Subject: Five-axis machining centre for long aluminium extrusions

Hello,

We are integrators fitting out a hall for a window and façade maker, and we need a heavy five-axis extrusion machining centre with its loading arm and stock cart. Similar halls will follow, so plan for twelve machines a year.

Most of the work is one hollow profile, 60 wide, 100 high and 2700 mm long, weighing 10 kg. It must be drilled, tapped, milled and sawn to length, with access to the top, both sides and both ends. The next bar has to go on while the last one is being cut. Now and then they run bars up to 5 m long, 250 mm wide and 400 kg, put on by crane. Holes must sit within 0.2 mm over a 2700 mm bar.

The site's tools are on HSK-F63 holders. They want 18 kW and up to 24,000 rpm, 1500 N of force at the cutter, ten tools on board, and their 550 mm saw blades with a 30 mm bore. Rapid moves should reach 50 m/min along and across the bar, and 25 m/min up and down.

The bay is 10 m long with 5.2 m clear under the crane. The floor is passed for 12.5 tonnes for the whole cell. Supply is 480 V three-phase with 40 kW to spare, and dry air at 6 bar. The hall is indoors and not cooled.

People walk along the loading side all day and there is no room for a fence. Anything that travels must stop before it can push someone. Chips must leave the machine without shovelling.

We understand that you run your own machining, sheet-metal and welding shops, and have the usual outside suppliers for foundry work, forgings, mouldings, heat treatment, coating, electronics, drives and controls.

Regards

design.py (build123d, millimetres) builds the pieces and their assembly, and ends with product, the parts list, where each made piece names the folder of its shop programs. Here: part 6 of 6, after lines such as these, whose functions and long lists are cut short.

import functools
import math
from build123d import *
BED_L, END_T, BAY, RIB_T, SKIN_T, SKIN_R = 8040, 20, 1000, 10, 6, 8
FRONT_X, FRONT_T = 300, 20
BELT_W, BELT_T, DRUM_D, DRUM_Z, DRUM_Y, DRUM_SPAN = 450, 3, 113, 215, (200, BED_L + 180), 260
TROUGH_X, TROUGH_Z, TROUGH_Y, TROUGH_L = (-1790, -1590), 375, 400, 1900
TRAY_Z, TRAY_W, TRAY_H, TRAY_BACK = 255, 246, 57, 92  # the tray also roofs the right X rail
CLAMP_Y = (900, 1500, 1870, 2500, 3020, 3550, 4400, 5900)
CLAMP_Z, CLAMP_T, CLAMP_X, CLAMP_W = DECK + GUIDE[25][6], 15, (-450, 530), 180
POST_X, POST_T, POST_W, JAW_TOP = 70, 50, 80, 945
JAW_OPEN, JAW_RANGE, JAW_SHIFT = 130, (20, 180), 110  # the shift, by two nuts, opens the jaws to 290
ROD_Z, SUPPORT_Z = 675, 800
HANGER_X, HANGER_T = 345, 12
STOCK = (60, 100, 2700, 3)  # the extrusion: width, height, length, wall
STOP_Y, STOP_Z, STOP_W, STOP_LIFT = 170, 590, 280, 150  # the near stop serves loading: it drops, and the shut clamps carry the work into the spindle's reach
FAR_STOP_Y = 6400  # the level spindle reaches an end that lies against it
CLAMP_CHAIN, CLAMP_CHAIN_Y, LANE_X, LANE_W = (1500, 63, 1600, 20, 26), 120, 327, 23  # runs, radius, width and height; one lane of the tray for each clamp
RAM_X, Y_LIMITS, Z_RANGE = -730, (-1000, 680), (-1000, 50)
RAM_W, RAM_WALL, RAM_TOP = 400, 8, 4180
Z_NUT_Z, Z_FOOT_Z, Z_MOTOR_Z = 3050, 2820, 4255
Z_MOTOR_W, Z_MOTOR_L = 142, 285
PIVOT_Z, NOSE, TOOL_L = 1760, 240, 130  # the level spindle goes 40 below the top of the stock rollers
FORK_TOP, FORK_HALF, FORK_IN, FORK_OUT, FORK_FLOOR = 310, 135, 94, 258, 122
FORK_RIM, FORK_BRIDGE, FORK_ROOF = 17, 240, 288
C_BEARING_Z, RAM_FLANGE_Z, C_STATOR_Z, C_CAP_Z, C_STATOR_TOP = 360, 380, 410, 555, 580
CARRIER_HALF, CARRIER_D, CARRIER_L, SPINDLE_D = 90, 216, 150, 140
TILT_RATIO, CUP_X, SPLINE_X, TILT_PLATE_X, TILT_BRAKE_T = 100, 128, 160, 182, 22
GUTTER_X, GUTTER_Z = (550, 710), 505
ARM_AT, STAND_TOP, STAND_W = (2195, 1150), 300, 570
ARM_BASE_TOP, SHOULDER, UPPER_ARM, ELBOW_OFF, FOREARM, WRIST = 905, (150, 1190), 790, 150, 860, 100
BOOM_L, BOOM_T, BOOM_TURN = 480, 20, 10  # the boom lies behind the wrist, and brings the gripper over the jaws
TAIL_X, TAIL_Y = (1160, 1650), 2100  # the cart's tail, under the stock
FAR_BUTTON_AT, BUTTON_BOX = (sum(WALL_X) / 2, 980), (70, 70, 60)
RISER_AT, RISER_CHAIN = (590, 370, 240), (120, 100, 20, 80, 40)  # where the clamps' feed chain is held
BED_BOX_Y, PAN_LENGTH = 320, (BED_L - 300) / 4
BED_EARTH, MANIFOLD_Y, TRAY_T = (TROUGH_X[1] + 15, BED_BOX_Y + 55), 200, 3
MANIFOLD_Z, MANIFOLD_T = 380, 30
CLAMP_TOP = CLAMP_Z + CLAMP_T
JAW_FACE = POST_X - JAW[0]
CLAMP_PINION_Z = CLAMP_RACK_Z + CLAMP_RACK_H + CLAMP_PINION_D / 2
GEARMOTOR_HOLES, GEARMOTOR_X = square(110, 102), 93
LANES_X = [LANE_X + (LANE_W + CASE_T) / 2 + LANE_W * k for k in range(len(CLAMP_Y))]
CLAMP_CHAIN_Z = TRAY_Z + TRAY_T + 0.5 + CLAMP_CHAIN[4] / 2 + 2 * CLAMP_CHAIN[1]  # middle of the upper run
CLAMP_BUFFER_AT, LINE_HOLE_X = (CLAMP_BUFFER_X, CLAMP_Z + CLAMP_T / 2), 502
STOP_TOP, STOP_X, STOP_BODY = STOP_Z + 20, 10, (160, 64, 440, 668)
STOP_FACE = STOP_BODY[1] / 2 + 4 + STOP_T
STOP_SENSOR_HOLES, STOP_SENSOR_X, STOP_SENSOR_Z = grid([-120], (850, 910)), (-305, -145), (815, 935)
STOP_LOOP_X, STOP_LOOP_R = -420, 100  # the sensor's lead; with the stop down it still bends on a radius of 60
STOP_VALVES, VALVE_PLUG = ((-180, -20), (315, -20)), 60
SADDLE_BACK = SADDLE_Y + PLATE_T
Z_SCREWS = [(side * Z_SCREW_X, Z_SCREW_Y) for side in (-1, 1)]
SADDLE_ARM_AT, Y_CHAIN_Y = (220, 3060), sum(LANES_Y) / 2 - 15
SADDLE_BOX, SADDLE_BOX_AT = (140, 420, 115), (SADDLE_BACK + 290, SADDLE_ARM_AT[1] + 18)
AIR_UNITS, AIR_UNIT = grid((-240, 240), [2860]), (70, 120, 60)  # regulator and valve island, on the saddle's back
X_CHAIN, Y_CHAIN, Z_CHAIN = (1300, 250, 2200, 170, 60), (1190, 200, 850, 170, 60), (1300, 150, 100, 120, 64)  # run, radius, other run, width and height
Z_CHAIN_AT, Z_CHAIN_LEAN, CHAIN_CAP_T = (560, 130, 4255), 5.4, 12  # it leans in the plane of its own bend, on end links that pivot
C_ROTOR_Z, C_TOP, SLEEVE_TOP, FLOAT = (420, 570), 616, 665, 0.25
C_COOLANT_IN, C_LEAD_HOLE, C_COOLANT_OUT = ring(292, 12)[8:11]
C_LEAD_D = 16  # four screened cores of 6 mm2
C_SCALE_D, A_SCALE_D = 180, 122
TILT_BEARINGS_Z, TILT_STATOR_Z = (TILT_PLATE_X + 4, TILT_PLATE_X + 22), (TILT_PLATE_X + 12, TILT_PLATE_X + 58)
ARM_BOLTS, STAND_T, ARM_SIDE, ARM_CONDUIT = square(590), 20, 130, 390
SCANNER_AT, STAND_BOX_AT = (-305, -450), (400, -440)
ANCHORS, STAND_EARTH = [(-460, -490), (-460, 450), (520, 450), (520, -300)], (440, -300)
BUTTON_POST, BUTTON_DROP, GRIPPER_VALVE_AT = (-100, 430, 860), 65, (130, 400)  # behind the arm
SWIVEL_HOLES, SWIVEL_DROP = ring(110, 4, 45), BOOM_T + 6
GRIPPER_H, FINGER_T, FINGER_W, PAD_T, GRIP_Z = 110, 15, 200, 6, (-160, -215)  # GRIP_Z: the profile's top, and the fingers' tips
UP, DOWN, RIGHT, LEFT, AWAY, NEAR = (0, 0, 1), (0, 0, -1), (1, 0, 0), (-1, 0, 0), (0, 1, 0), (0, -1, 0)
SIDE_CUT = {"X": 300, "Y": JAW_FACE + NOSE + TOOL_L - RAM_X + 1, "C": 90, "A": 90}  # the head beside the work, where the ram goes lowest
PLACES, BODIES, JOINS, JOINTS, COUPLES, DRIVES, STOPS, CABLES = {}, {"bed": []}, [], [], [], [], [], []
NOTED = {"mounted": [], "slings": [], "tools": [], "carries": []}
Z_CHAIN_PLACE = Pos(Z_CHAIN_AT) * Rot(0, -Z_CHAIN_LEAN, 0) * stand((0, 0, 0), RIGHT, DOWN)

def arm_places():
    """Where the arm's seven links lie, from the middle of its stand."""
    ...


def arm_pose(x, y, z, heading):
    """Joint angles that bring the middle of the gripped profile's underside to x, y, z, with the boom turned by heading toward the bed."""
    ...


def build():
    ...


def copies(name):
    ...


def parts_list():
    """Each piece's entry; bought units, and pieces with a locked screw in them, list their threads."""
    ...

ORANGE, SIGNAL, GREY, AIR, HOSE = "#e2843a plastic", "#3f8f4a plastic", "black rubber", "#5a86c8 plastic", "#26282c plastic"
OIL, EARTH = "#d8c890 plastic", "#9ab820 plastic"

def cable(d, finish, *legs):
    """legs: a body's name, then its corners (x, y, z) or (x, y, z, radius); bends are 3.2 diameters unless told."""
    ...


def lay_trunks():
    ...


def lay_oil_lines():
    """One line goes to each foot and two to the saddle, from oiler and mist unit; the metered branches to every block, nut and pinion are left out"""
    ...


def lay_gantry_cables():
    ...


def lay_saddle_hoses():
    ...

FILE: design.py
def lay_head_cables():
    first, r, second, _, height = Z_CHAIN
    along = lambda lane, depth, run, *radius: (*(Z_CHAIN_PLACE * Pos(lane, run, height / 2 - depth)).position, *radius)
    box_y, (island_x, island_z) = SADDLE_BOX_AT[0] - SADDLE_BOX[1] / 2, AIR_UNITS[1]

    def up_the_chain(lane, layer=0, valve=None):
        """From the saddle box, or from one of the island's valves; the thin lines lie in three layers."""
        x, v = SADDLE_ARM_AT[0] + 40 + SADDLE_BOX[2] / 2 - 0.9 * lane, 9 * layer
        mouth = along(lane, 2 * r - v, first - second - 95 - v)
        start = (x, box_y, mouth[2]), (x, box_y - 40, mouth[2])
        if valve is not None:
            y, level, rise = SADDLE_BACK + 35, island_z - 36 + 24 * valve, 460 - 12 * valve
            start = (island_x + AIR_UNIT[0] / 2, y, level), (rise, y, level), (rise, y, mouth[2])
        return ("saddle", *start, mouth, "ram", along(lane, 2 * r - v, first + r - v, r - v), along(lane, v, first + r - v, r - v), along(lane, v, -60 + v))
    arch, motor_z = Z_CHAIN_AT[2] + 55, Z_MOTOR_Z + 200
    for (x, y), lane in zip(Z_SCREWS, (-44, -31)):
        plug = y + Z_MOTOR_W / 2 + 25
        behind = plug + 50
        cable(12, ORANGE, *up_the_chain(lane), (330, Z_CHAIN_AT[1] - lane + 20, arch - 20), (230, behind, RAM_TOP + 40), (x, behind, RAM_TOP + 40), (x, behind, motor_z), (x, plug, motor_z))
    along_arm = lambda lane, layer, *_: (RAM_W / 2 - 30, Z_CHAIN_AT[1] - lane + 10, arch - 10 * layer)  # the lines follow the chain arm past the balance cylinder
    down_the_ram = lambda place, x, y: (*up_the_chain(*place), along_arm(*place), (x, y + 40, arch - 10 * place[1]), (x, y + 40, RAM_TOP - 200))
    mouth, tunnel, stator = PIVOT_Z + 700, FORK_ROOF - 16, PIVOT_Z + C_STATOR_TOP
    for d, finish, place, x, y, end, z in ((C_LEAD_D, ORANGE, (-18, -1), -70, -30, C_LEAD_HOLE, stator), (8, HOSE, (45, -1), -85, -15, C_COOLANT_IN, stator),
                                           (5, SIGNAL, (27, -1), 80, 0, (C_SCALE_D / 2 + 12, 0), PIVOT_Z + C_TOP + 39), (6, AIR, (36, 1, 2), 70, 40, (0, 105), PIVOT_Z + C_TOP + 22)):
        cable(d, finish, *down_the_ram(place, x, y), (*end, mouth + 200), (*end, z))
    twist = lambda x, y: ((x, y, mouth + 700), "fork", (x, y, tunnel))  # this length takes the swivel's turn
    through_sleeve = lambda place, x, y: (*down_the_ram(place, x, y), *twist(x, y))
    motor_x, brake_x = sum(TILT_STATOR_Z) / 2, -FORK_FLOOR - TILT_BRAKE_T
    on_stator = lambda y: (motor_x, y, math.sqrt(66 ** 2 - y ** 2))
    cable(12, ORANGE, *through_sleeve((-5, 0), 0, -25), (motor_x, -25, tunnel), on_stator(-25))
    cable(8, HOSE, "ram", (*C_COOLANT_OUT, stator), (*C_COOLANT_OUT, mouth + 800), (0, 20, mouth + 800), *twist(0, 20), (motor_x, 20, tunnel), on_stator(20))
    cable(5, SIGNAL, *through_sleeve((27, 0), -10, -48), (brake_x - 8, -72, tunnel), (brake_x - 8, -72, 24))
    cable(6, AIR, *through_sleeve((45, 1, 3), -10, 48), (brake_x - 25, 75, tunnel), (brake_x - 25, 75, 0), (brake_x, 75, 0))
    to_spindle = lambda y, inset, v, w, level=tunnel: ((inset - FORK_OUT, y, level), (inset - FORK_OUT, v, w), "carrier", (-SPINDLE_D / 2 - 4, v, w))
    # power, drawbar release, purge, mist and the coolant's return; the coolant passes C motor, A motor and spindle in turn.
    # In the fork's arm the power lead is parted into loose cores, which take the tilt's twist; it is drawn as one
    for d, finish, place, x, y, *bore in ((20, ORANGE, (12, 0), 30, 0, 15, 0, -10), (8, AIR, (36, -1, 0), -20, 20, 53, 13.5, 4), (6, AIR, (36, 0, 1), -20, 29, 66, 6, 15),
                                          (6, OIL, (27, 1), -20, -36, 66, -6, 15), (8, HOSE, (45, 0), -20, -25, 53, -13.5, 4)):
        cable(d, finish, *through_sleeve(place, x, y), *to_spindle(y, *bore))
    cable(8, HOSE, "fork", on_stator(-45), (motor_x, -60, tunnel + 8), *to_spindle(-60, 43, 0, 6, tunnel + 8))


def lay_bed_cables():
    first, r, _, _, height = RISER_CHAIN
    x, y, z = RISER_AT
    floor, over, beside_tray = TRAY_Z + TRAY_T, TRAY_Z + TRAY_H + 35, FRONT_X + TRAY_W + 35
    count, inner, outer = len(CLAMP_Y), FRONT_X + 9, FRONT_X + 20  # the lines that stay still lie in two rows along the tray's back

    def up_the_riser(k):
        """From the connector box, under the bed and up to the tray's rim."""
        u, v = x - 27 + 9 * (k % 7), 12 * (k // 7) - 6
        out, top, bend, under = TROUGH_X[0] + 15 + 10 * k, z + height / 2, y - first - r, BED_BOX_Y + 300 + 10 * k
        return ("bed", (out, BED_BOX_Y - 70, TROUGH_Z + 50), (out, BED_BOX_Y - 130, TROUGH_Z + 50), (TROUGH_X[0] - 40, BED_BOX_Y - 130, 200), (TROUGH_X[0] - 40, under, 20),
                (u, under, 20), (u, y + 20, 20), (u, y - first + 30, top - 2 * r + v), (u, bend + v, top - 2 * r + v, r - v), (u, bend + v, top - v, r - v), (u, y + 55, top - v),
                (beside_tray, y + 60, over))
    lead = lambda k, lane, level: (*up_the_riser(k), (lane, y + 130, over), (lane, y + 260, level))

    def outlet(k):
        """Down out of the manifold."""
        at = MANIFOLD_Y + 81 - 18 * k
        return (outer, at, MANIFOLD_Z - 20), (outer, at, MANIFOLD_Z - 50)

    def hose(k, lane, level):
        """From outlet k, over the dividers and down into a lane."""
        _, at, low = outlet(k)[1]
        return "bed", *outlet(k), (lane, at + 70, low), (lane, at + 200, level)

    def through_chain(lane, at, off, rise):
        """Round a clamp's chain, so far outside its middle line, and up through the bracket's slot."""
        radius, top = CLAMP_CHAIN[1] + off, CLAMP_CHAIN_Z + off
        bend = at + CLAMP_CHAIN_Y + CLAMP_CHAIN[0] + radius
        return (lane, bend, top - 2 * radius, radius), (lane, bend, top, radius), (lane, at + rise, top)
    cable(10, AIR, *up_the_riser(count + 4), (FRONT_X + 150, MANIFOLD_Y, MANIFOLD_Z), (FRONT_X + MANIFOLD_T, MANIFOLD_Y, MANIFOLD_Z))
    motor_x, valve_x, low_run = HANGER_X + HANGER_T + GEARMOTOR_X, POST_X + POST_T + 250, CLAMP_CHAIN_Z - 2 * CLAMP_CHAIN[1]
    for k, (at, lane) in enumerate(zip(CLAMP_Y, LANES_X)):
        name, under_base = f"clamp {k + 1}", CLAMP_Z - 35
        round_hanger = [(motor_x, at + 78, under_base)] * (lane < motor_x - 50)
        cable(9, ORANGE if k % 2 else GREY, *lead(k, lane, low_run - 5), name, *through_chain(lane, at, 5, 94), (lane, at + 94, CLAMP_PINION_Z), (motor_x, at + 45, CLAMP_PINION_Z))
        cable(8, HOSE, *hose(k + 1, lane, low_run + 5), name, *through_chain(lane, at, -5, 78), (lane, at + 78, under_base), *round_hanger, (LINE_HOLE_X + 4, at + 6, under_base),
              (LINE_HOLE_X + 4, at + 6, CLAMP_TOP + 30), (LINE_HOLE_X - 70, at - 52, ROD_Z + 10), (valve_x, at - 52, ROD_Z + 10))
        cable(5, GREY, name, (LINE_HOLE_X - 10, at - 4, CLAMP_PINION_Z + 45), (LINE_HOLE_X - 10, at - 4, CLAMP_TOP + 25), (LINE_HOLE_X - 70, at - 52, ROD_Z - 10), (valve_x, at - 52, ROD_Z - 10))
    ((left, v), (right, _)), gland_z = STOP_VALVES, sum(STOP_SENSOR_Z) / 2
    valve_z, far, (_, near, low) = STOP_TOP + 22, FAR_STOP_Y - v, outlet(count + 1)[1]
    inside_gutter = GUTTER_X[0] - 50  # the gantry's gutter passes the near stop
    cable(8, GREY, *up_the_riser(count), (inside_gutter, STOP_Y + v, 420), (inside_gutter, STOP_Y + v, valve_z), (right + 35, STOP_Y + v, valve_z))
    cable(8, HOSE, "bed", *outlet(count + 1), (right + 100, near, low), (right + 100, near, valve_z), (right + 35, near, valve_z))
    cable(8, GREY, *lead(count + 1, inner, floor + 14), (inner, far, floor + 14), (inner, far, valve_z), (35 - left, far, valve_z))
    cable(8, HOSE, *hose(0, outer, floor + 14), (outer, far + 35, floor + 14), (outer, far + 35, valve_z + 70), (-right, far + 35, valve_z + 70), (-right, far + 35, STOP_TOP + 45))
    for name, side, at in (("near stop", 1, STOP_Y), ("far stop", -1, FAR_STOP_Y)):
        on_stop = lambda u, w, level=valve_z, *radius: (side * u, at + side * w, level, *radius)
        cable(7, GREY, "bed", on_stop(left + 22, v - VALVE_PLUG), on_stop(left + 22, -120), on_stop(right - 22, -120), on_stop(right - 22, v - VALVE_PLUG))
        for port in (-15, 10):
            cable(8, AIR, "bed", on_stop(right - 35, port), on_stop(STOP_X + STOP_BODY[0] / 2, port))
        cable(16, GREY, "bed", on_stop(left - 35, v), on_stop(STOP_LOOP_X, v, valve_z, STOP_LOOP_R),
              name, on_stop(STOP_LOOP_X, 0, gland_z, STOP_LOOP_R), on_stop(STOP_SENSOR_X[0], 0, gland_z))
    plug, (u, w), behind = (DRUM_SPAN - 12, DRUM_Y[1]), FAR_BUTTON_AT, BED_L + 30
    cable(9, GREY, *lead(count + 2, inner, floor + 5), (inner, behind + 10, floor + 5), (inner, behind + 10, 90), (*plug, 90), (*plug, DRUM_Z - 20))
    cable(7, GREY, *lead(count + 3, outer, floor + 5), (outer, behind, floor + 5), (outer, behind, 480), (u, behind, 480), (u, behind, w - BUTTON_BOX[1] / 2))
    u, v = BED_EARTH
    cable(6, EARTH, "bed", (TROUGH_X[1], v - 15, TROUGH_Z + 65), (u + 20, v - 15, TROUGH_Z + 65), (u + 20, v + 75, TROUGH_Z + 65), (u, v + 75, TROUGH_Z + 4), (u, v + 26, TROUGH_Z + 4))


def lay_arm_cables():
    x, y = ARM_AT
    (bx, by), (sx, sy) = STAND_BOX_AT, SCANNER_AT
    cable(22, GREY, "bed", (x + ARM_CONDUIT, y + by + 70, 45), (x + ARM_CONDUIT, y, 45), (x + ARM_CONDUIT, y, 120))
    cable(8, GREY, "bed", (x + bx - 115, y + by, STAND_T + 15), (x + sx + 110, y + sy + 45, STAND_T + 15), (x + sx + 55, y + sy + 45, STAND_T + 15))
    cable(6, EARTH, "bed", (x + STAND_EARTH[0], y + by + 70, STAND_T + 4), (x + STAND_EARTH[0], y + STAND_EARTH[1] - 26, STAND_T + 4))
    edge, behind, side = x + bx + 80, TAIL_Y + 300, TROUGH_X[0] - 90  # feed and air cross the floor behind the cart, which leaves toward the near end
    cable(16, GREY, "bed", (edge, y + by + 70, STAND_T + 8), (edge, y + 500, STAND_T + 8), (edge, y + 620, 8), (edge, behind, 8), (side, behind, 8),
          (side, BED_BOX_Y + 40, 8), (side, BED_BOX_Y + 40, TROUGH_Z + 65), (TROUGH_X[0], BED_BOX_Y + 40, TROUGH_Z + 65))
    (vx, vy), (px, py, top), port = GRIPPER_VALVE_AT, BUTTON_POST, STAND_T + 22
    on_stand = lambda u, v, z=STAND_T + 4: (x + u, y + v, z)
    cable(8, AIR, "bed", (TROUGH_X[0], BED_BOX_Y + 10, TROUGH_Z + 65), (side + 25, BED_BOX_Y + 10, TROUGH_Z + 65), (side + 25, BED_BOX_Y + 10, 4), (side + 25, behind - 25, 4),
          (x + vx, behind - 25, 4), on_stand(vx, vy + 220, 4), on_stand(vx, vy + 120, port), on_stand(vx, vy + 35, port))
    cable(7, GREY, "bed", on_stand(330, by + 70), on_stand(330, 330), on_stand(vx - 110, 330), on_stand(vx - 110, vy - 22, port), on_stand(vx - VALVE_PLUG, vy - 22, port))
    cable(7, GREY, "bed", on_stand(310, by + 70), on_stand(310, 310), on_stand(px - 70, 310), on_stand(px - 70, py + 55), on_stand(px - 70, py + 55, top - BUTTON_DROP),
          on_stand(px - BUTTON_BOX[0] / 2, py + 55, top - BUTTON_DROP))
    hoses = ((8, AIR, -12), (8, "#e8e8ee plastic", 12))
    for d, finish, v in hoses:
        cable(d, finish, "bed", on_stand(vx + 45, vy + v, port), on_stand(ARM_CONDUIT + v, vy + v, port), on_stand(ARM_CONDUIT + v, 15, port), on_stand(ARM_CONDUIT + v, 15, 120))
    hand = Pos(x, y, 0) * arm_places()[-1]
    on_boom = lambda *at: tuple((hand * Pos(at)).position)
    (wx, wy, wz), (gx, gy, port) = on_boom(0, 0, 0), on_boom(0, BOOM_L, -WRIST - SWIVEL_DROP - 15 - GRIPPER_H / 2)
    to_boom = lambda v: ("forearm", (wx - 61, wy - 80 + v, wz - 53), (wx - 185 - v, wy - 70 + v, wz - 80, 40), "arm hand", on_boom(-150 - v, 100, 10 - WRIST))  # the loop takes the turn of J6
    for d, finish, v in (*hoses, (5, GREY, 0)):
        cable(d, finish, *to_boom(v), on_boom(-110 - v, BOOM_L - 180, 10 - WRIST), "gripper head", (gx - 185 - v, gy + v, port, 40), (gx - 110, gy + v, port))
    cable(7, ORANGE, *to_boom(22), on_boom(0, BOOM_L - 200, 20 - WRIST), on_boom(0, BOOM_L - 64, 20 - WRIST))


def lay_cables():
    lay_trunks()
    lay_gantry_cables()
    lay_oil_lines()
    lay_saddle_hoses()
    lay_head_cables()
    lay_bed_cables()
    lay_arm_cables()


if __name__ == "__main__":
    order = build()
    lay_cables()
    assembly = Compound(children=[
        *copies("Jack pad"),  # Jack pad
        *copies("Cross bar"),  # Cross bar
        *copies("Near plate"),  # Near plate
        *copies("Bulkhead"),  # Bulkhead
        *copies("Far plate"),  # Far plate
        *copies("Belt skid"),  # Belt skid
        *copies("Belt pan"),  # Belt pan
        *copies("Drum bracket"),  # Drum bracket
        *copies("Jack lug"),  # Jack lug
        *copies("Front wall"),  # Front wall
        *copies("Rear skin"),  # Rear skin
        *copies("Chip skin"),  # Chip skin
        *copies("Clamp bar"),  # Clamp bar
        *copies("Far clamp bar"),  # Far clamp bar
        *copies("Rack cover"),  # Rack cover
        *copies("Wall filler"),  # Wall filler
        *copies("Ledge tube"),  # Ledge tube
        *copies("Far ledge tube"),  # Far ledge tube
        *copies("Wall bar"),  # Wall bar
        *copies("Ledge bar"),  # Ledge bar
        *copies("Wall lug"),  # Wall lug
        *copies("Ledge cap"),  # Ledge cap
        *copies("Riser shelf"),  # Riser shelf
        *copies("Trough bracket"),  # Trough bracket
        *copies("Chain trough"),  # Chain trough
        *copies("Box plate"),  # Box plate
        *copies("Nut M20"),  # Nut M20
        *copies("Jack screw"),  # Jack screw
        *copies("Idler shaft"),  # Idler shaft
        *copies("Idler shell"),  # Idler shell
        *copies("Cap screw M8x25"),  # Cap screw M8x25
        *copies("Drum motor shaft"),  # Drum motor shaft
        *copies("Drum motor shell"),  # Drum motor shell
        *copies("Chip belt"),  # Chip belt
        *copies("Nut M10"),  # Nut M10
        *copies("Setting screw"),  # Setting screw
        *copies("Belt scraper"),  # Belt scraper
        *copies("Cap screw M6x20"),  # Cap screw M6x20
        *copies("Drum hood"),  # Drum hood
        *copies("Button screw M6x12"),  # Button screw M6x12
        *copies("Wall cap"),  # Wall cap
        *copies("Cap screw M12x30"),  # Cap screw M12x30
        *copies("X bedding"),  # X bedding
        *copies("X rail"),  # X rail
        *copies("Cap screw M12x40"),  # Cap screw M12x40
        *copies("X block"),  # X block
        *copies("X rack"),  # X rack
        *copies("Cap screw M8x35"),  # Cap screw M8x35
        *copies("Dowel 8x45"),  # Dowel 8x45
        *copies("Clamp bedding"),  # Clamp bedding
        *copies("Clamp rail"),  # Clamp rail
        *copies("Cap screw M6x25"),  # Cap screw M6x25
        *copies("Clamp rack"),  # Clamp rack
        *copies("Bed box"),  # Bed box
        *copies("Cap screw M6x10"),  # Cap screw M6x10
        *copies("Earth lug"),  # Earth lug
        *copies("Button screw M6x8"),  # Button screw M6x8
        *copies("Manifold"),  # Manifold
        *copies("Cap screw M6x45"),  # Cap screw M6x45
        *copies("Button box"),  # Button box
        *copies("Riser chain"),  # Riser chain
        *copies("Button screw M6x16"),  # Button screw M6x16
        *copies("Foot plate"),  # Foot plate
        *copies("Left column"),  # Left column
        *copies("Magazine arm"),  # Magazine arm
        *copies("Chain hanger"),  # Chain hanger
        *copies("Left stay"),  # Left stay
        *copies("Foot gusset"),  # Foot gusset
        *copies("Column flange"),  # Column flange
        *copies("Striker"),  # Striker
        *copies("Reducer case"),  # Reducer case
        *copies("Reducer output"),  # Reducer output
        *copies("Reducer input"),  # Reducer input
        *copies("Cap screw M12x35"),  # Cap screw M12x35
        *copies("X pinion"),  # X pinion
        *copies("Pinion washer"),  # Pinion washer
        *copies("Cap screw M12x25"),  # Cap screw M12x25
        *copies("Servo case"),  # Servo case
        *copies("Servo rotor"),  # Servo rotor
        *copies("Cap screw M5x16"),  # Cap screw M5x16
        *copies("Dowel 10x35"),  # Dowel 10x35
        *copies("Pinion guard"),  # Pinion guard
        *copies("Leg front"),  # Leg front
        *copies("Leg inner web"),  # Leg inner web
        *copies("Leg outer web"),  # Leg outer web
        *copies("Leg back"),  # Leg back
        *copies("Saw arm"),  # Saw arm
        *copies("Right stay"),  # Right stay
        *copies("Buffer"),  # Buffer
        *copies("Cap screw M10x35"),  # Cap screw M10x35
        *copies("Cable tray"),  # Cable tray
        *copies("Tray divider"),  # Tray divider
        *copies("Clamp base"),  # Clamp base
        *copies("Drive hanger"),  # Drive hanger
        *copies("Chain bracket"),  # Chain bracket
        *copies("Roller bracket"),  # Roller bracket
        *copies("Clamp block"),  # Clamp block
        *copies("Button screw M6x25"),  # Button screw M6x25
        *copies("Cross rail"),  # Cross rail
        *copies("Cap screw M5x20"),  # Cap screw M5x20
        *copies("Dowel 6x24"),  # Dowel 6x24
        *copies("Fixed post"),  # Fixed post
        *copies("Cap screw M8x30"),  # Cap screw M8x30
        *copies("Jaw"),  # Jaw
        *copies("Jaw liner"),  # Jaw liner
        *copies("Cap screw M8x65"),  # Cap screw M8x65
        *copies("Jaw cylinder"),  # Jaw cylinder
        *copies("Jaw rod"),  # Jaw rod
        *copies("Jaw slider"),  # Jaw slider
        *copies("Slider foot"),  # Slider foot
        *copies("Cross block"),  # Cross block
        *copies("Nut M16x1.5"),  # Nut M16x1.5
        *copies("Stock roller"),  # Stock roller
        *copies("Roller axle"),  # Roller axle
        *copies("Roller bearing inner"),  # Roller bearing inner
        *copies("Roller bearing outer"),  # Roller bearing outer
        *copies("Cap screw M8x20"),  # Cap screw M8x20
        *copies("Clamp gearmotor"),  # Clamp gearmotor
        *copies("Clamp output"),  # Clamp output
        *copies("Encoder cap"),  # Encoder cap
        *copies("Clamp pinion"),  # Clamp pinion
        *copies("Set screw"),  # Set screw
        *copies("Clamp buffer"),  # Clamp buffer
        *copies("Clamp chain"),  # Clamp chain
        *copies("Button screw M4x12"),  # Button screw M4x12
        *copies("Clamp hood"),  # Clamp hood
        *copies("Hood cheek"),  # Hood cheek
        *copies("Stop riser"),  # Stop riser
        *copies("Stop base"),  # Stop base
        *copies("Stop upright"),  # Stop upright
        *copies("Sensor box"),  # Sensor box
        *copies("Air valve"),  # Air valve
        *copies("Stop cylinder"),  # Stop cylinder
        *copies("Stop yoke"),  # Stop yoke
        *copies("Stop plate"),  # Stop plate
        *copies("Cap screw M8x70"),  # Cap screw M8x70
        *copies("Stop sensor"),  # Stop sensor
        *copies("Cap screw M10x75"),  # Cap screw M10x75
        *copies("Extrusion"),  # Extrusion
        *copies("Beam face"),  # Beam face
        *copies("Beam floor"),  # Beam floor
        *copies("Beam rib"),  # Beam rib
        *copies("Beam top"),  # Beam top

        *copies("Beam back"),  # Beam back
        *copies("Y motor plate"),  # Y motor plate
        *copies("Outrigger"),  # Outrigger
        *copies("Outrigger pad"),  # Outrigger pad
        *copies("Beam end"),  # Beam end
        *copies("Beam pad"),  # Beam pad
        *copies("Y rail bar"),  # Y rail bar
        *copies("Cap screw M16x45"),  # Cap screw M16x45
        *copies("Dowel 16x45"),  # Dowel 16x45
        *copies("Y bedding"),  # Y bedding
        *copies("Left grommet"),  # Left grommet
        *copies("Right grommet"),  # Right grommet
        *copies("Y rail"),  # Y rail
        *copies("Guide block"),  # Guide block
        *copies("Y screw"),  # Y screw
        *copies("Y nut"),  # Y nut
        *copies("Y nut bracket"),  # Y nut bracket
        *copies("Y bumper"),  # Y bumper
        *copies("Y housing"),  # Y housing
        *copies("Y bearing inner"),  # Y bearing inner
        *copies("Y bearing outer"),  # Y bearing outer
        *copies("Y bearing cap"),  # Y bearing cap
        *copies("Y locknut"),  # Y locknut
        *copies("Cap screw M10x80"),  # Cap screw M10x80
        *copies("Y coupling"),  # Y coupling
        *copies("Saddle"),  # Saddle
        *copies("Shelf gusset"),  # Shelf gusset
        *copies("Balance shelf"),  # Balance shelf
        *copies("Chain strut"),  # Chain strut
        *copies("Chain foot"),  # Chain foot
        *copies("Balance regulator"),  # Balance regulator
        *copies("Valve island"),  # Valve island
        *copies("Cap screw M10x40"),  # Cap screw M10x40
        *copies("Left bellows"),  # Left bellows
        *copies("Right bellows"),  # Right bellows
        *copies("Ram tube"),  # Ram tube
        *copies("Ram flange"),  # Ram flange
        *copies("Ram top"),  # Ram top
        *copies("Stool rib"),  # Stool rib
        *copies("Z motor plate"),  # Z motor plate
        *copies("Z rail bar"),  # Z rail bar
        *copies("Chain arm"),  # Chain arm
        *copies("Chain cap"),  # Chain cap
        *copies("Z bedding"),  # Z bedding
        *copies("Z rail"),  # Z rail
        *copies("Z nut bracket"),  # Z nut bracket
        *copies("Z screw"),  # Z screw
        *copies("Z nut"),  # Z nut
        *copies("Z bumper"),  # Z bumper
        *copies("Z bearing inner"),  # Z bearing inner
        *copies("Z bearing outer"),  # Z bearing outer
        *copies("Z locknut"),  # Z locknut
        *copies("Z foot block"),  # Z foot block
        *copies("Z foot bearing inner"),  # Z foot bearing inner
        *copies("Z foot bearing outer"),  # Z foot bearing outer
        *copies("Z coupling"),  # Z coupling
        *copies("Z servo case"),  # Z servo case
        *copies("Z servo rotor"),  # Z servo rotor
        *copies("Dowel 12x50"),  # Dowel 12x50
        *copies("Balance barrel"),  # Balance barrel
        *copies("Balance rod"),  # Balance rod
        *copies("Nut M20x1.5"),  # Nut M20x1.5
        *copies("Balance lug"),  # Balance lug
        *copies("Vent filter"),  # Vent filter
        *copies("Flat vent"),  # Flat vent
        *copies("Fork"),  # Fork
        *copies("Blanking plug"),  # Blanking plug
        *copies("Swivel sleeve"),  # Swivel sleeve
        *copies("Seal ring"),  # Seal ring
        *copies("Swivel seal"),  # Swivel seal
        *copies("Swivel bearing inner"),  # Swivel bearing inner
        *copies("Swivel bearing outer"),  # Swivel bearing outer
        *copies("Swivel housing"),  # Swivel housing
        *copies("Cap screw M6x55"),  # Cap screw M6x55
        *copies("Rotor spacer"),  # Rotor spacer
        *copies("Swivel stator"),  # Swivel stator
        *copies("Swivel rotor"),  # Swivel rotor
        *copies("Rotor ring"),  # Rotor ring
        *copies("Swivel cap"),  # Swivel cap
        *copies("Cap screw M6x80"),  # Cap screw M6x80
        *copies("Cap screw M6x50"),  # Cap screw M6x50
        *copies("Swivel top bearing inner"),  # Swivel top bearing inner
        *copies("Swivel top bearing outer"),  # Swivel top bearing outer
        *copies("Swivel brake"),  # Swivel brake
        *copies("Cap screw M6x35"),  # Cap screw M6x35
        *copies("Swivel scale"),  # Swivel scale
        *copies("Cap screw M4x12"),  # Cap screw M4x12
        *copies("Read head"),  # Read head
        *copies("Cap screw M4x25"),  # Cap screw M4x25
        *copies("Spindle carrier"),  # Spindle carrier
        *copies("Tilt seal"),  # Tilt seal
        *copies("Drive trunnion"),  # Drive trunnion
        *copies("Tilt shim"),  # Tilt shim
        *copies("Tilt bearing inner"),  # Tilt bearing inner
        *copies("Tilt bearing outer"),  # Tilt bearing outer
        *copies("Trunnion"),  # Trunnion
        *copies("Tilt housing"),  # Tilt housing
        *copies("Flexspline"),  # Flexspline
        *copies("Cap screw M8x60"),  # Cap screw M8x60
        *copies("Circular spline"),  # Circular spline
        *copies("Tilt motor plate"),  # Tilt motor plate
        *copies("Tilt motor bearing inner"),  # Tilt motor bearing inner
        *copies("Tilt motor bearing outer"),  # Tilt motor bearing outer
        *copies("Tilt shaft"),  # Tilt shaft
        *copies("Bearing spacer"),  # Bearing spacer
        *copies("Support washer"),  # Support washer
        *copies("Key"),  # Key
        *copies("Rotor hub"),  # Rotor hub
        *copies("End washer"),  # End washer
        *copies("Tilt stator"),  # Tilt stator
        *copies("Tilt rotor"),  # Tilt rotor
        *copies("Button screw M5x16"),  # Button screw M5x16
        *copies("Wave generator"),  # Wave generator
        *copies("Cap screw M8x50"),  # Cap screw M8x50
        *copies("Tilt brake"),  # Tilt brake
        *copies("Tilt scale"),  # Tilt scale
        *copies("Cap screw M8x80"),  # Cap screw M8x80
        *copies("Spindle case"),  # Spindle case
        *copies("Spindle shaft"),  # Spindle shaft
        *copies("Spindle plug"),  # Spindle plug
        *copies("Cap screw M4x16"),  # Cap screw M4x16
        *copies("Fork cover"),  # Fork cover
        *copies("Button screw M5x12"),  # Button screw M5x12
        *copies("Tool holder"),  # Tool holder
        *copies("Magazine motor"),  # Magazine motor
        *copies("Magazine output"),  # Magazine output
        *copies("Magazine disc"),  # Magazine disc
        *copies("Tool fork"),  # Tool fork
        *copies("Saw fork"),  # Saw fork
        *copies("Saw arbor"),  # Saw arbor
        *copies("Saw blade"),  # Saw blade
        *copies("Junction box"),  # Junction box
        *copies("Sensor board"),  # Sensor board
        *copies("Cap screw M3x8"),  # Cap screw M3x8
        *copies("Io module"),  # Io module
        *copies("Cap screw M6x12"),  # Cap screw M6x12
        *copies("Junction lid"),  # Junction lid
        *copies("Oiler"),  # Oiler
        *copies("Mist unit"),  # Mist unit
        *copies("X chain"),  # X chain
        *copies("Eaves tube"),  # Eaves tube
        *copies("Side tube"),  # Side tube
        *copies("Roof tube"),  # Roof tube
        *copies("Cage tab"),  # Cage tab
        *copies("Left post"),  # Left post
        *copies("Right post"),  # Right post
        *copies("Mid rail"),  # Mid rail
        *copies("Apron hanger"),  # Apron hanger
        *copies("Pan hanger"),  # Pan hanger
        *copies("Bumper hanger"),  # Bumper hanger
        *copies("Bumper tie"),  # Bumper tie
        *copies("Sill tube"),  # Sill tube
        *copies("Left door post"),  # Left door post
        *copies("Right door post"),  # Right door post
        *copies("Guard post"),  # Guard post
        *copies("End skin"),  # End skin
        *copies("Left skin"),  # Left skin
        *copies("Right skin"),  # Right skin
        *copies("Front roof"),  # Front roof
        *copies("Rear roof"),  # Rear roof
        *copies("Roof trough"),  # Roof trough
        *copies("Door"),  # Door
        *copies("Hinge pin half"),  # Hinge pin half
        *copies("Hinge eye half"),  # Hinge eye half
        *copies("Door window frame"),  # Door window frame
        *copies("Door window"),  # Door window
        *copies("Handle"),  # Handle
        *copies("Door lock"),  # Door lock
        *copies("Door key"),  # Door key
        *copies("Button screw M5x8"),  # Button screw M5x8
        *copies("Window frame"),  # Window frame
        *copies("Window"),  # Window
        *copies("Stop button"),  # Stop button
        *copies("Ring nut"),  # Ring nut
        *copies("Curtain"),  # Curtain
        *copies("Curtain bar"),  # Curtain bar
        *copies("Cap screw M10x30"),  # Cap screw M10x30
        *copies("Roof grommet"),  # Roof grommet
        *copies("Front pan"),  # Front pan
        *copies("Chip gutter"),  # Chip gutter
        *copies("Rear pan"),  # Rear pan
        *copies("Pan dam"),  # Pan dam
        *copies("Button screw M6x10"),  # Button screw M6x10
        *copies("Safety edge"),  # Safety edge
        *copies("Cap screw M6x60"),  # Cap screw M6x60
        *copies("Gantry scanner"),  # Gantry scanner
        *copies("Saddle arm foot"),  # Saddle arm foot
        *copies("Saddle arm"),  # Saddle arm
        *copies("Saddle box"),  # Saddle box
        *copies("Y chain"),  # Y chain
        *copies("Z chain"),  # Z chain
        *copies("Stand floor"),  # Stand floor
        *copies("Stand wall"),  # Stand wall
        *copies("Stand top"),  # Stand top
        *copies("Button post"),  # Button post
        *copies("Scanner"),  # Scanner
        *copies("Stand box"),  # Stand box
        *copies("Arm base"),  # Arm base
        *copies("Arm turret"),  # Arm turret
        *copies("Upper arm"),  # Upper arm
        *copies("Arm elbow"),  # Arm elbow
        *copies("Forearm"),  # Forearm
        *copies("Arm wrist"),  # Arm wrist
        *copies("Arm flange"),  # Arm flange
        *copies("Cap screw M20x80"),  # Cap screw M20x80
        *copies("Dowel 6x20"),  # Dowel 6x20
        *copies("Boom"),  # Boom
        *copies("Button screw M6x30"),  # Button screw M6x30
        *copies("Hand swivel case"),  # Hand swivel case
        *copies("Hand swivel output"),  # Hand swivel output
        *copies("Gripper plate"),  # Gripper plate
        *copies("Gripper body"),  # Gripper body
        *copies("Gripper jaw"),  # Gripper jaw
        *copies("Gripper finger"),  # Gripper finger
        *copies("Button screw M6x40"),  # Button screw M6x40
        *copies("Finger pad"),  # Finger pad
        *copies("Button screw M8x30"),  # Button screw M8x30
        *copies("Cart cross tube"),  # Cart cross tube
        *copies("Cart tail bar"),  # Cart tail bar
        *copies("Cart long tube"),  # Cart long tube
        *copies("Cart short tube"),  # Cart short tube
        *copies("Cart tail tube"),  # Cart tail tube
        *copies("Cart peg"),  # Cart peg
        *copies("Castor plate"),  # Castor plate
        *copies("Castor fork"),  # Castor fork
        *copies("Castor wheel"),  # Castor wheel
    ])

    over_work = JAW_FACE - STOCK[0] / 2 - RAM_X
    on_top = SUPPORT_Z + STOCK[1] + NOSE + TOOL_L - PIVOT_Z + 1
    beside_work = SIDE_CUT["Y"]
    low_on_side = SUPPORT_Z + 20 - PIVOT_Z
    seat_x, seat_y = JAW_FACE - STOCK[0] / 2, STOP_Y + STOP_FACE + STOCK[2] / 2
    over_seat = lambda x, z, heading=80: arm_pose(seat_x + x, seat_y + 20, SUPPORT_Z + z, heading)

    product = {
        "name": "Heavy five-axis extrusion machining centre with loading arm",
        "yearly": 12,
        "pieces": parts_list(),
        "bodies": BODIES,
        "joins": JOINS,  # screws in gantry, head and clamps are set with thread locker; the fork's covers and the windows lie on sealant
        "joints": JOINTS,
        "stops": STOPS,
        "couples": COUPLES,
        "drives": DRIVES,
        # Supply. CNC, amplifiers and safety controller stand in a cabinet of their own; all lines start at the bed box.
        #   480 V three-phase 63 A and earth    the cabinet's isolator and 63 A fuses; feeds its 650 V DC link, with a breaker for each amplifier and the drum motor
        #   24 V DC 20 A                        the cabinet's power supply, a 4 A breaker for each branch; brakes, valves, locks, sensors, I/O module
        #   24 V DC 2 A                         fuse F1 of the sensor board; drawbar switches, the valve island (0.67 A) and the I/O module (0.33 A)
        #   5 V DC 0.3 A each                   the amplifiers; encoders
        #   480 V three-phase 16 A              the arm's own controller and breaker; lead 16 from the bed box to the stand box, with the stop circuit
        #   earth                               a core in every motor's lead; a lead 6 with a screw of its own on bed, gantry and stand
        #   air 6 bar                           the plant's main, with shut-off, filter and pressure switch; trunk 16 to the gantry, hose 10 to the manifold, hose 8 to the gripper's valve
        #   coolant 6 l/min                     the chiller, with flow switch; trunks 12, then hoses 8 through C motor, A motor and spindle in turn
        # Motors, with peak current, driver and cable. The trunks run through the X chain to the junction box, and through the Y chain to the saddle box.
        #   X left, X right, Y    22 A each    three 40 A amplifiers    servo trunk 22, then a hybrid lead 16 each (power, encoder, 24 V 1 A brake from the amplifier's brake output)
        #   Z left, Z right       20 A each    two 40 A amplifiers      servo trunk, Z chain, a hybrid lead 12 each (power, encoder, 24 V 1 A brake)
        #   C, A                  56 A, 14 A   80 A and 20 A amplifier  servo trunk, Z chain, lead 16 (C) and lead 12 (A) down the ram; A through the sleeve
        #   C and A read heads                 the same amplifiers      feedback trunk 16, a lead 5 each
        #   spindle               52 A         22 kW spindle amplifier  spindle trunk 22, then lead 20 through the sleeve to the plug (with its thermistor and drawbar switches)
        #   magazine              3 A          10 A amplifier           servo trunk, hybrid lead 10 (with its brake)
        #   clamps 1 to 8         6 A each     eight 10 A amplifiers    a hybrid lead 9 each through the clamp's chain (with brake, and 24 V for valve and pressure switch by lead 5)
        #   drum motor            1 A          contactor and overload   lead 9 in the tray
        #   arm J1 to J6                       the arm's controller     lead 22 from the stand box
        #   gripper's swivel      4 A          its auxiliary axis       lead 22, the arm's inner harness, then hybrid lead 7 along the boom (with its brake)
        # Inputs and outputs. The 24 V trunk 12 carries the bus and the two channels of the stop circuit to the I/O module.
        #   gantry's stop buttons, door locks, four scanners        safety inputs and outputs of the I/O module; leads 7; each bumper by lead 6 to its scanner
        #   stop buttons at the bed's far end and on the stand      the cabinet's safety controller; leads 7
        #   stand's scanner                                         safety input of the arm's controller; lead 8
        #   oiler, mist unit                                        outputs of the I/O module; leads 7; air by hose 8, oil and mist by lines 6 and 4
        #   valve island: drawbar, purge, C brake, A brake          four outputs of the I/O module, by J4 and J2 of the sensor board, the 24 V trunk and lead 7; hoses 8 and 6
        #   balance cylinders                                       no valve: the regulator feeds them by hoses 12, and lets out what they push back
        #   jaws                                                    a hose 8 each from the manifold, through the clamp's chain, to the valve on the cylinder
        #   end stops' valves and distance sensors                  the cabinet's I/O; leads 8 and 7, guarded lead 16; a hose 8 from the manifold, two to each cylinder
        #   gripper's valve and reed switch                         the arm's I/O; lead 7 and lead 5; two hoses 8 from the valve, by the arm's inner air lines and along the boom
        # A stop button, a scanner, a bumper or an open door makes a stop of category 1: the amplifiers brake all axes at peak force, and the arm stops.
        # The gantry (4.3 t with its rotors, 24 kN) then stands within 96 mm from 50 m/min, less than a bumper's overtravel; a scanner trips 3 m sooner.
        # After 0.4 s, or at once if the mains fail, the spring brakes close (X 20 kN, Y 5 kN), and the two contactors and the safe-torque inputs drop.
        # The safety controller also holds X to 50 m/min and within its range, by the absolute encoders, and out of the loading place while the arm is over the bed.
        # Jaws, drawbar and gripper stay shut without air or current. The fans are in the cabinet.
        "cables": CABLES,
        "order": order,
        "tolerances": {"together": [["Saddle", "Z nut bracket"]]},
        "stands": False,  # bed and stand are fixed to the floor
        **NOTED,
        "show": [{"move": {"X": 800, "Y": over_work, "Z": on_top + 60, "spindle": 720, "magazine": 90, "drum": -230, "clamp 2": -250, "clamp 5": -170, **over_seat(380, 210, 45)}, "seconds": 1.45},
                 {"move": {"Z": on_top, "spindle": 1080, "drum": -287, **over_seat(260, 205, 56)}, "seconds": 0.3},
                 {"move": {"X": SIDE_CUT["X"], "spindle": 2160, "drum": -421, **over_seat(-25, 195)}, "seconds": 0.7, "steady": True},
                 {"move": {**SIDE_CUT, "Y": beside_work + 60, "Z": on_top + 60, "spindle": 3240, "drum": -574, **over_seat(-25, 100)}, "seconds": 0.8},
                 {"move": {"Y": beside_work, "Z": low_on_side, "spindle": 4680, "drum": -766, **over_seat(-25, 10)}, "seconds": 1},
                 {"move": {"X": 700, "spindle": 5400, "drum": -862, **arm_pose(seat_x, seat_y, SUPPORT_Z, 80)}, "seconds": 0.5, "steady": True},
                 {"move": {"Y": beside_work + 60, "Z": on_top + 60, "spindle": 6480, "drum": -1054, **{f"jaw {k + 1}": JAW_OPEN - STOCK[0] for k in range(5)}}, "seconds": 1},
                 {"move": {"X": 400, "Y": over_work, "Z": on_top + 350, "C": 0, "A": 0, "spindle": 7200, "drum": -1188, "magazine": 180, "gripper": 37, "near stop": -STOP_LIFT}, "seconds": 0.7}],
        "spec": {"grams": 11000000,
                 "volts": 480, "watts": 40000,
                 "mates": [["Boom-1", "PCD 63"], ["Gripper plate-1", "PCD 63"]],
                 "loads": [{"on": "Tool holder-1", "newtons": 1500, "way": AWAY}, {"on": "Jaw-13", "newtons": 1680, "way": RIGHT}]},
    }
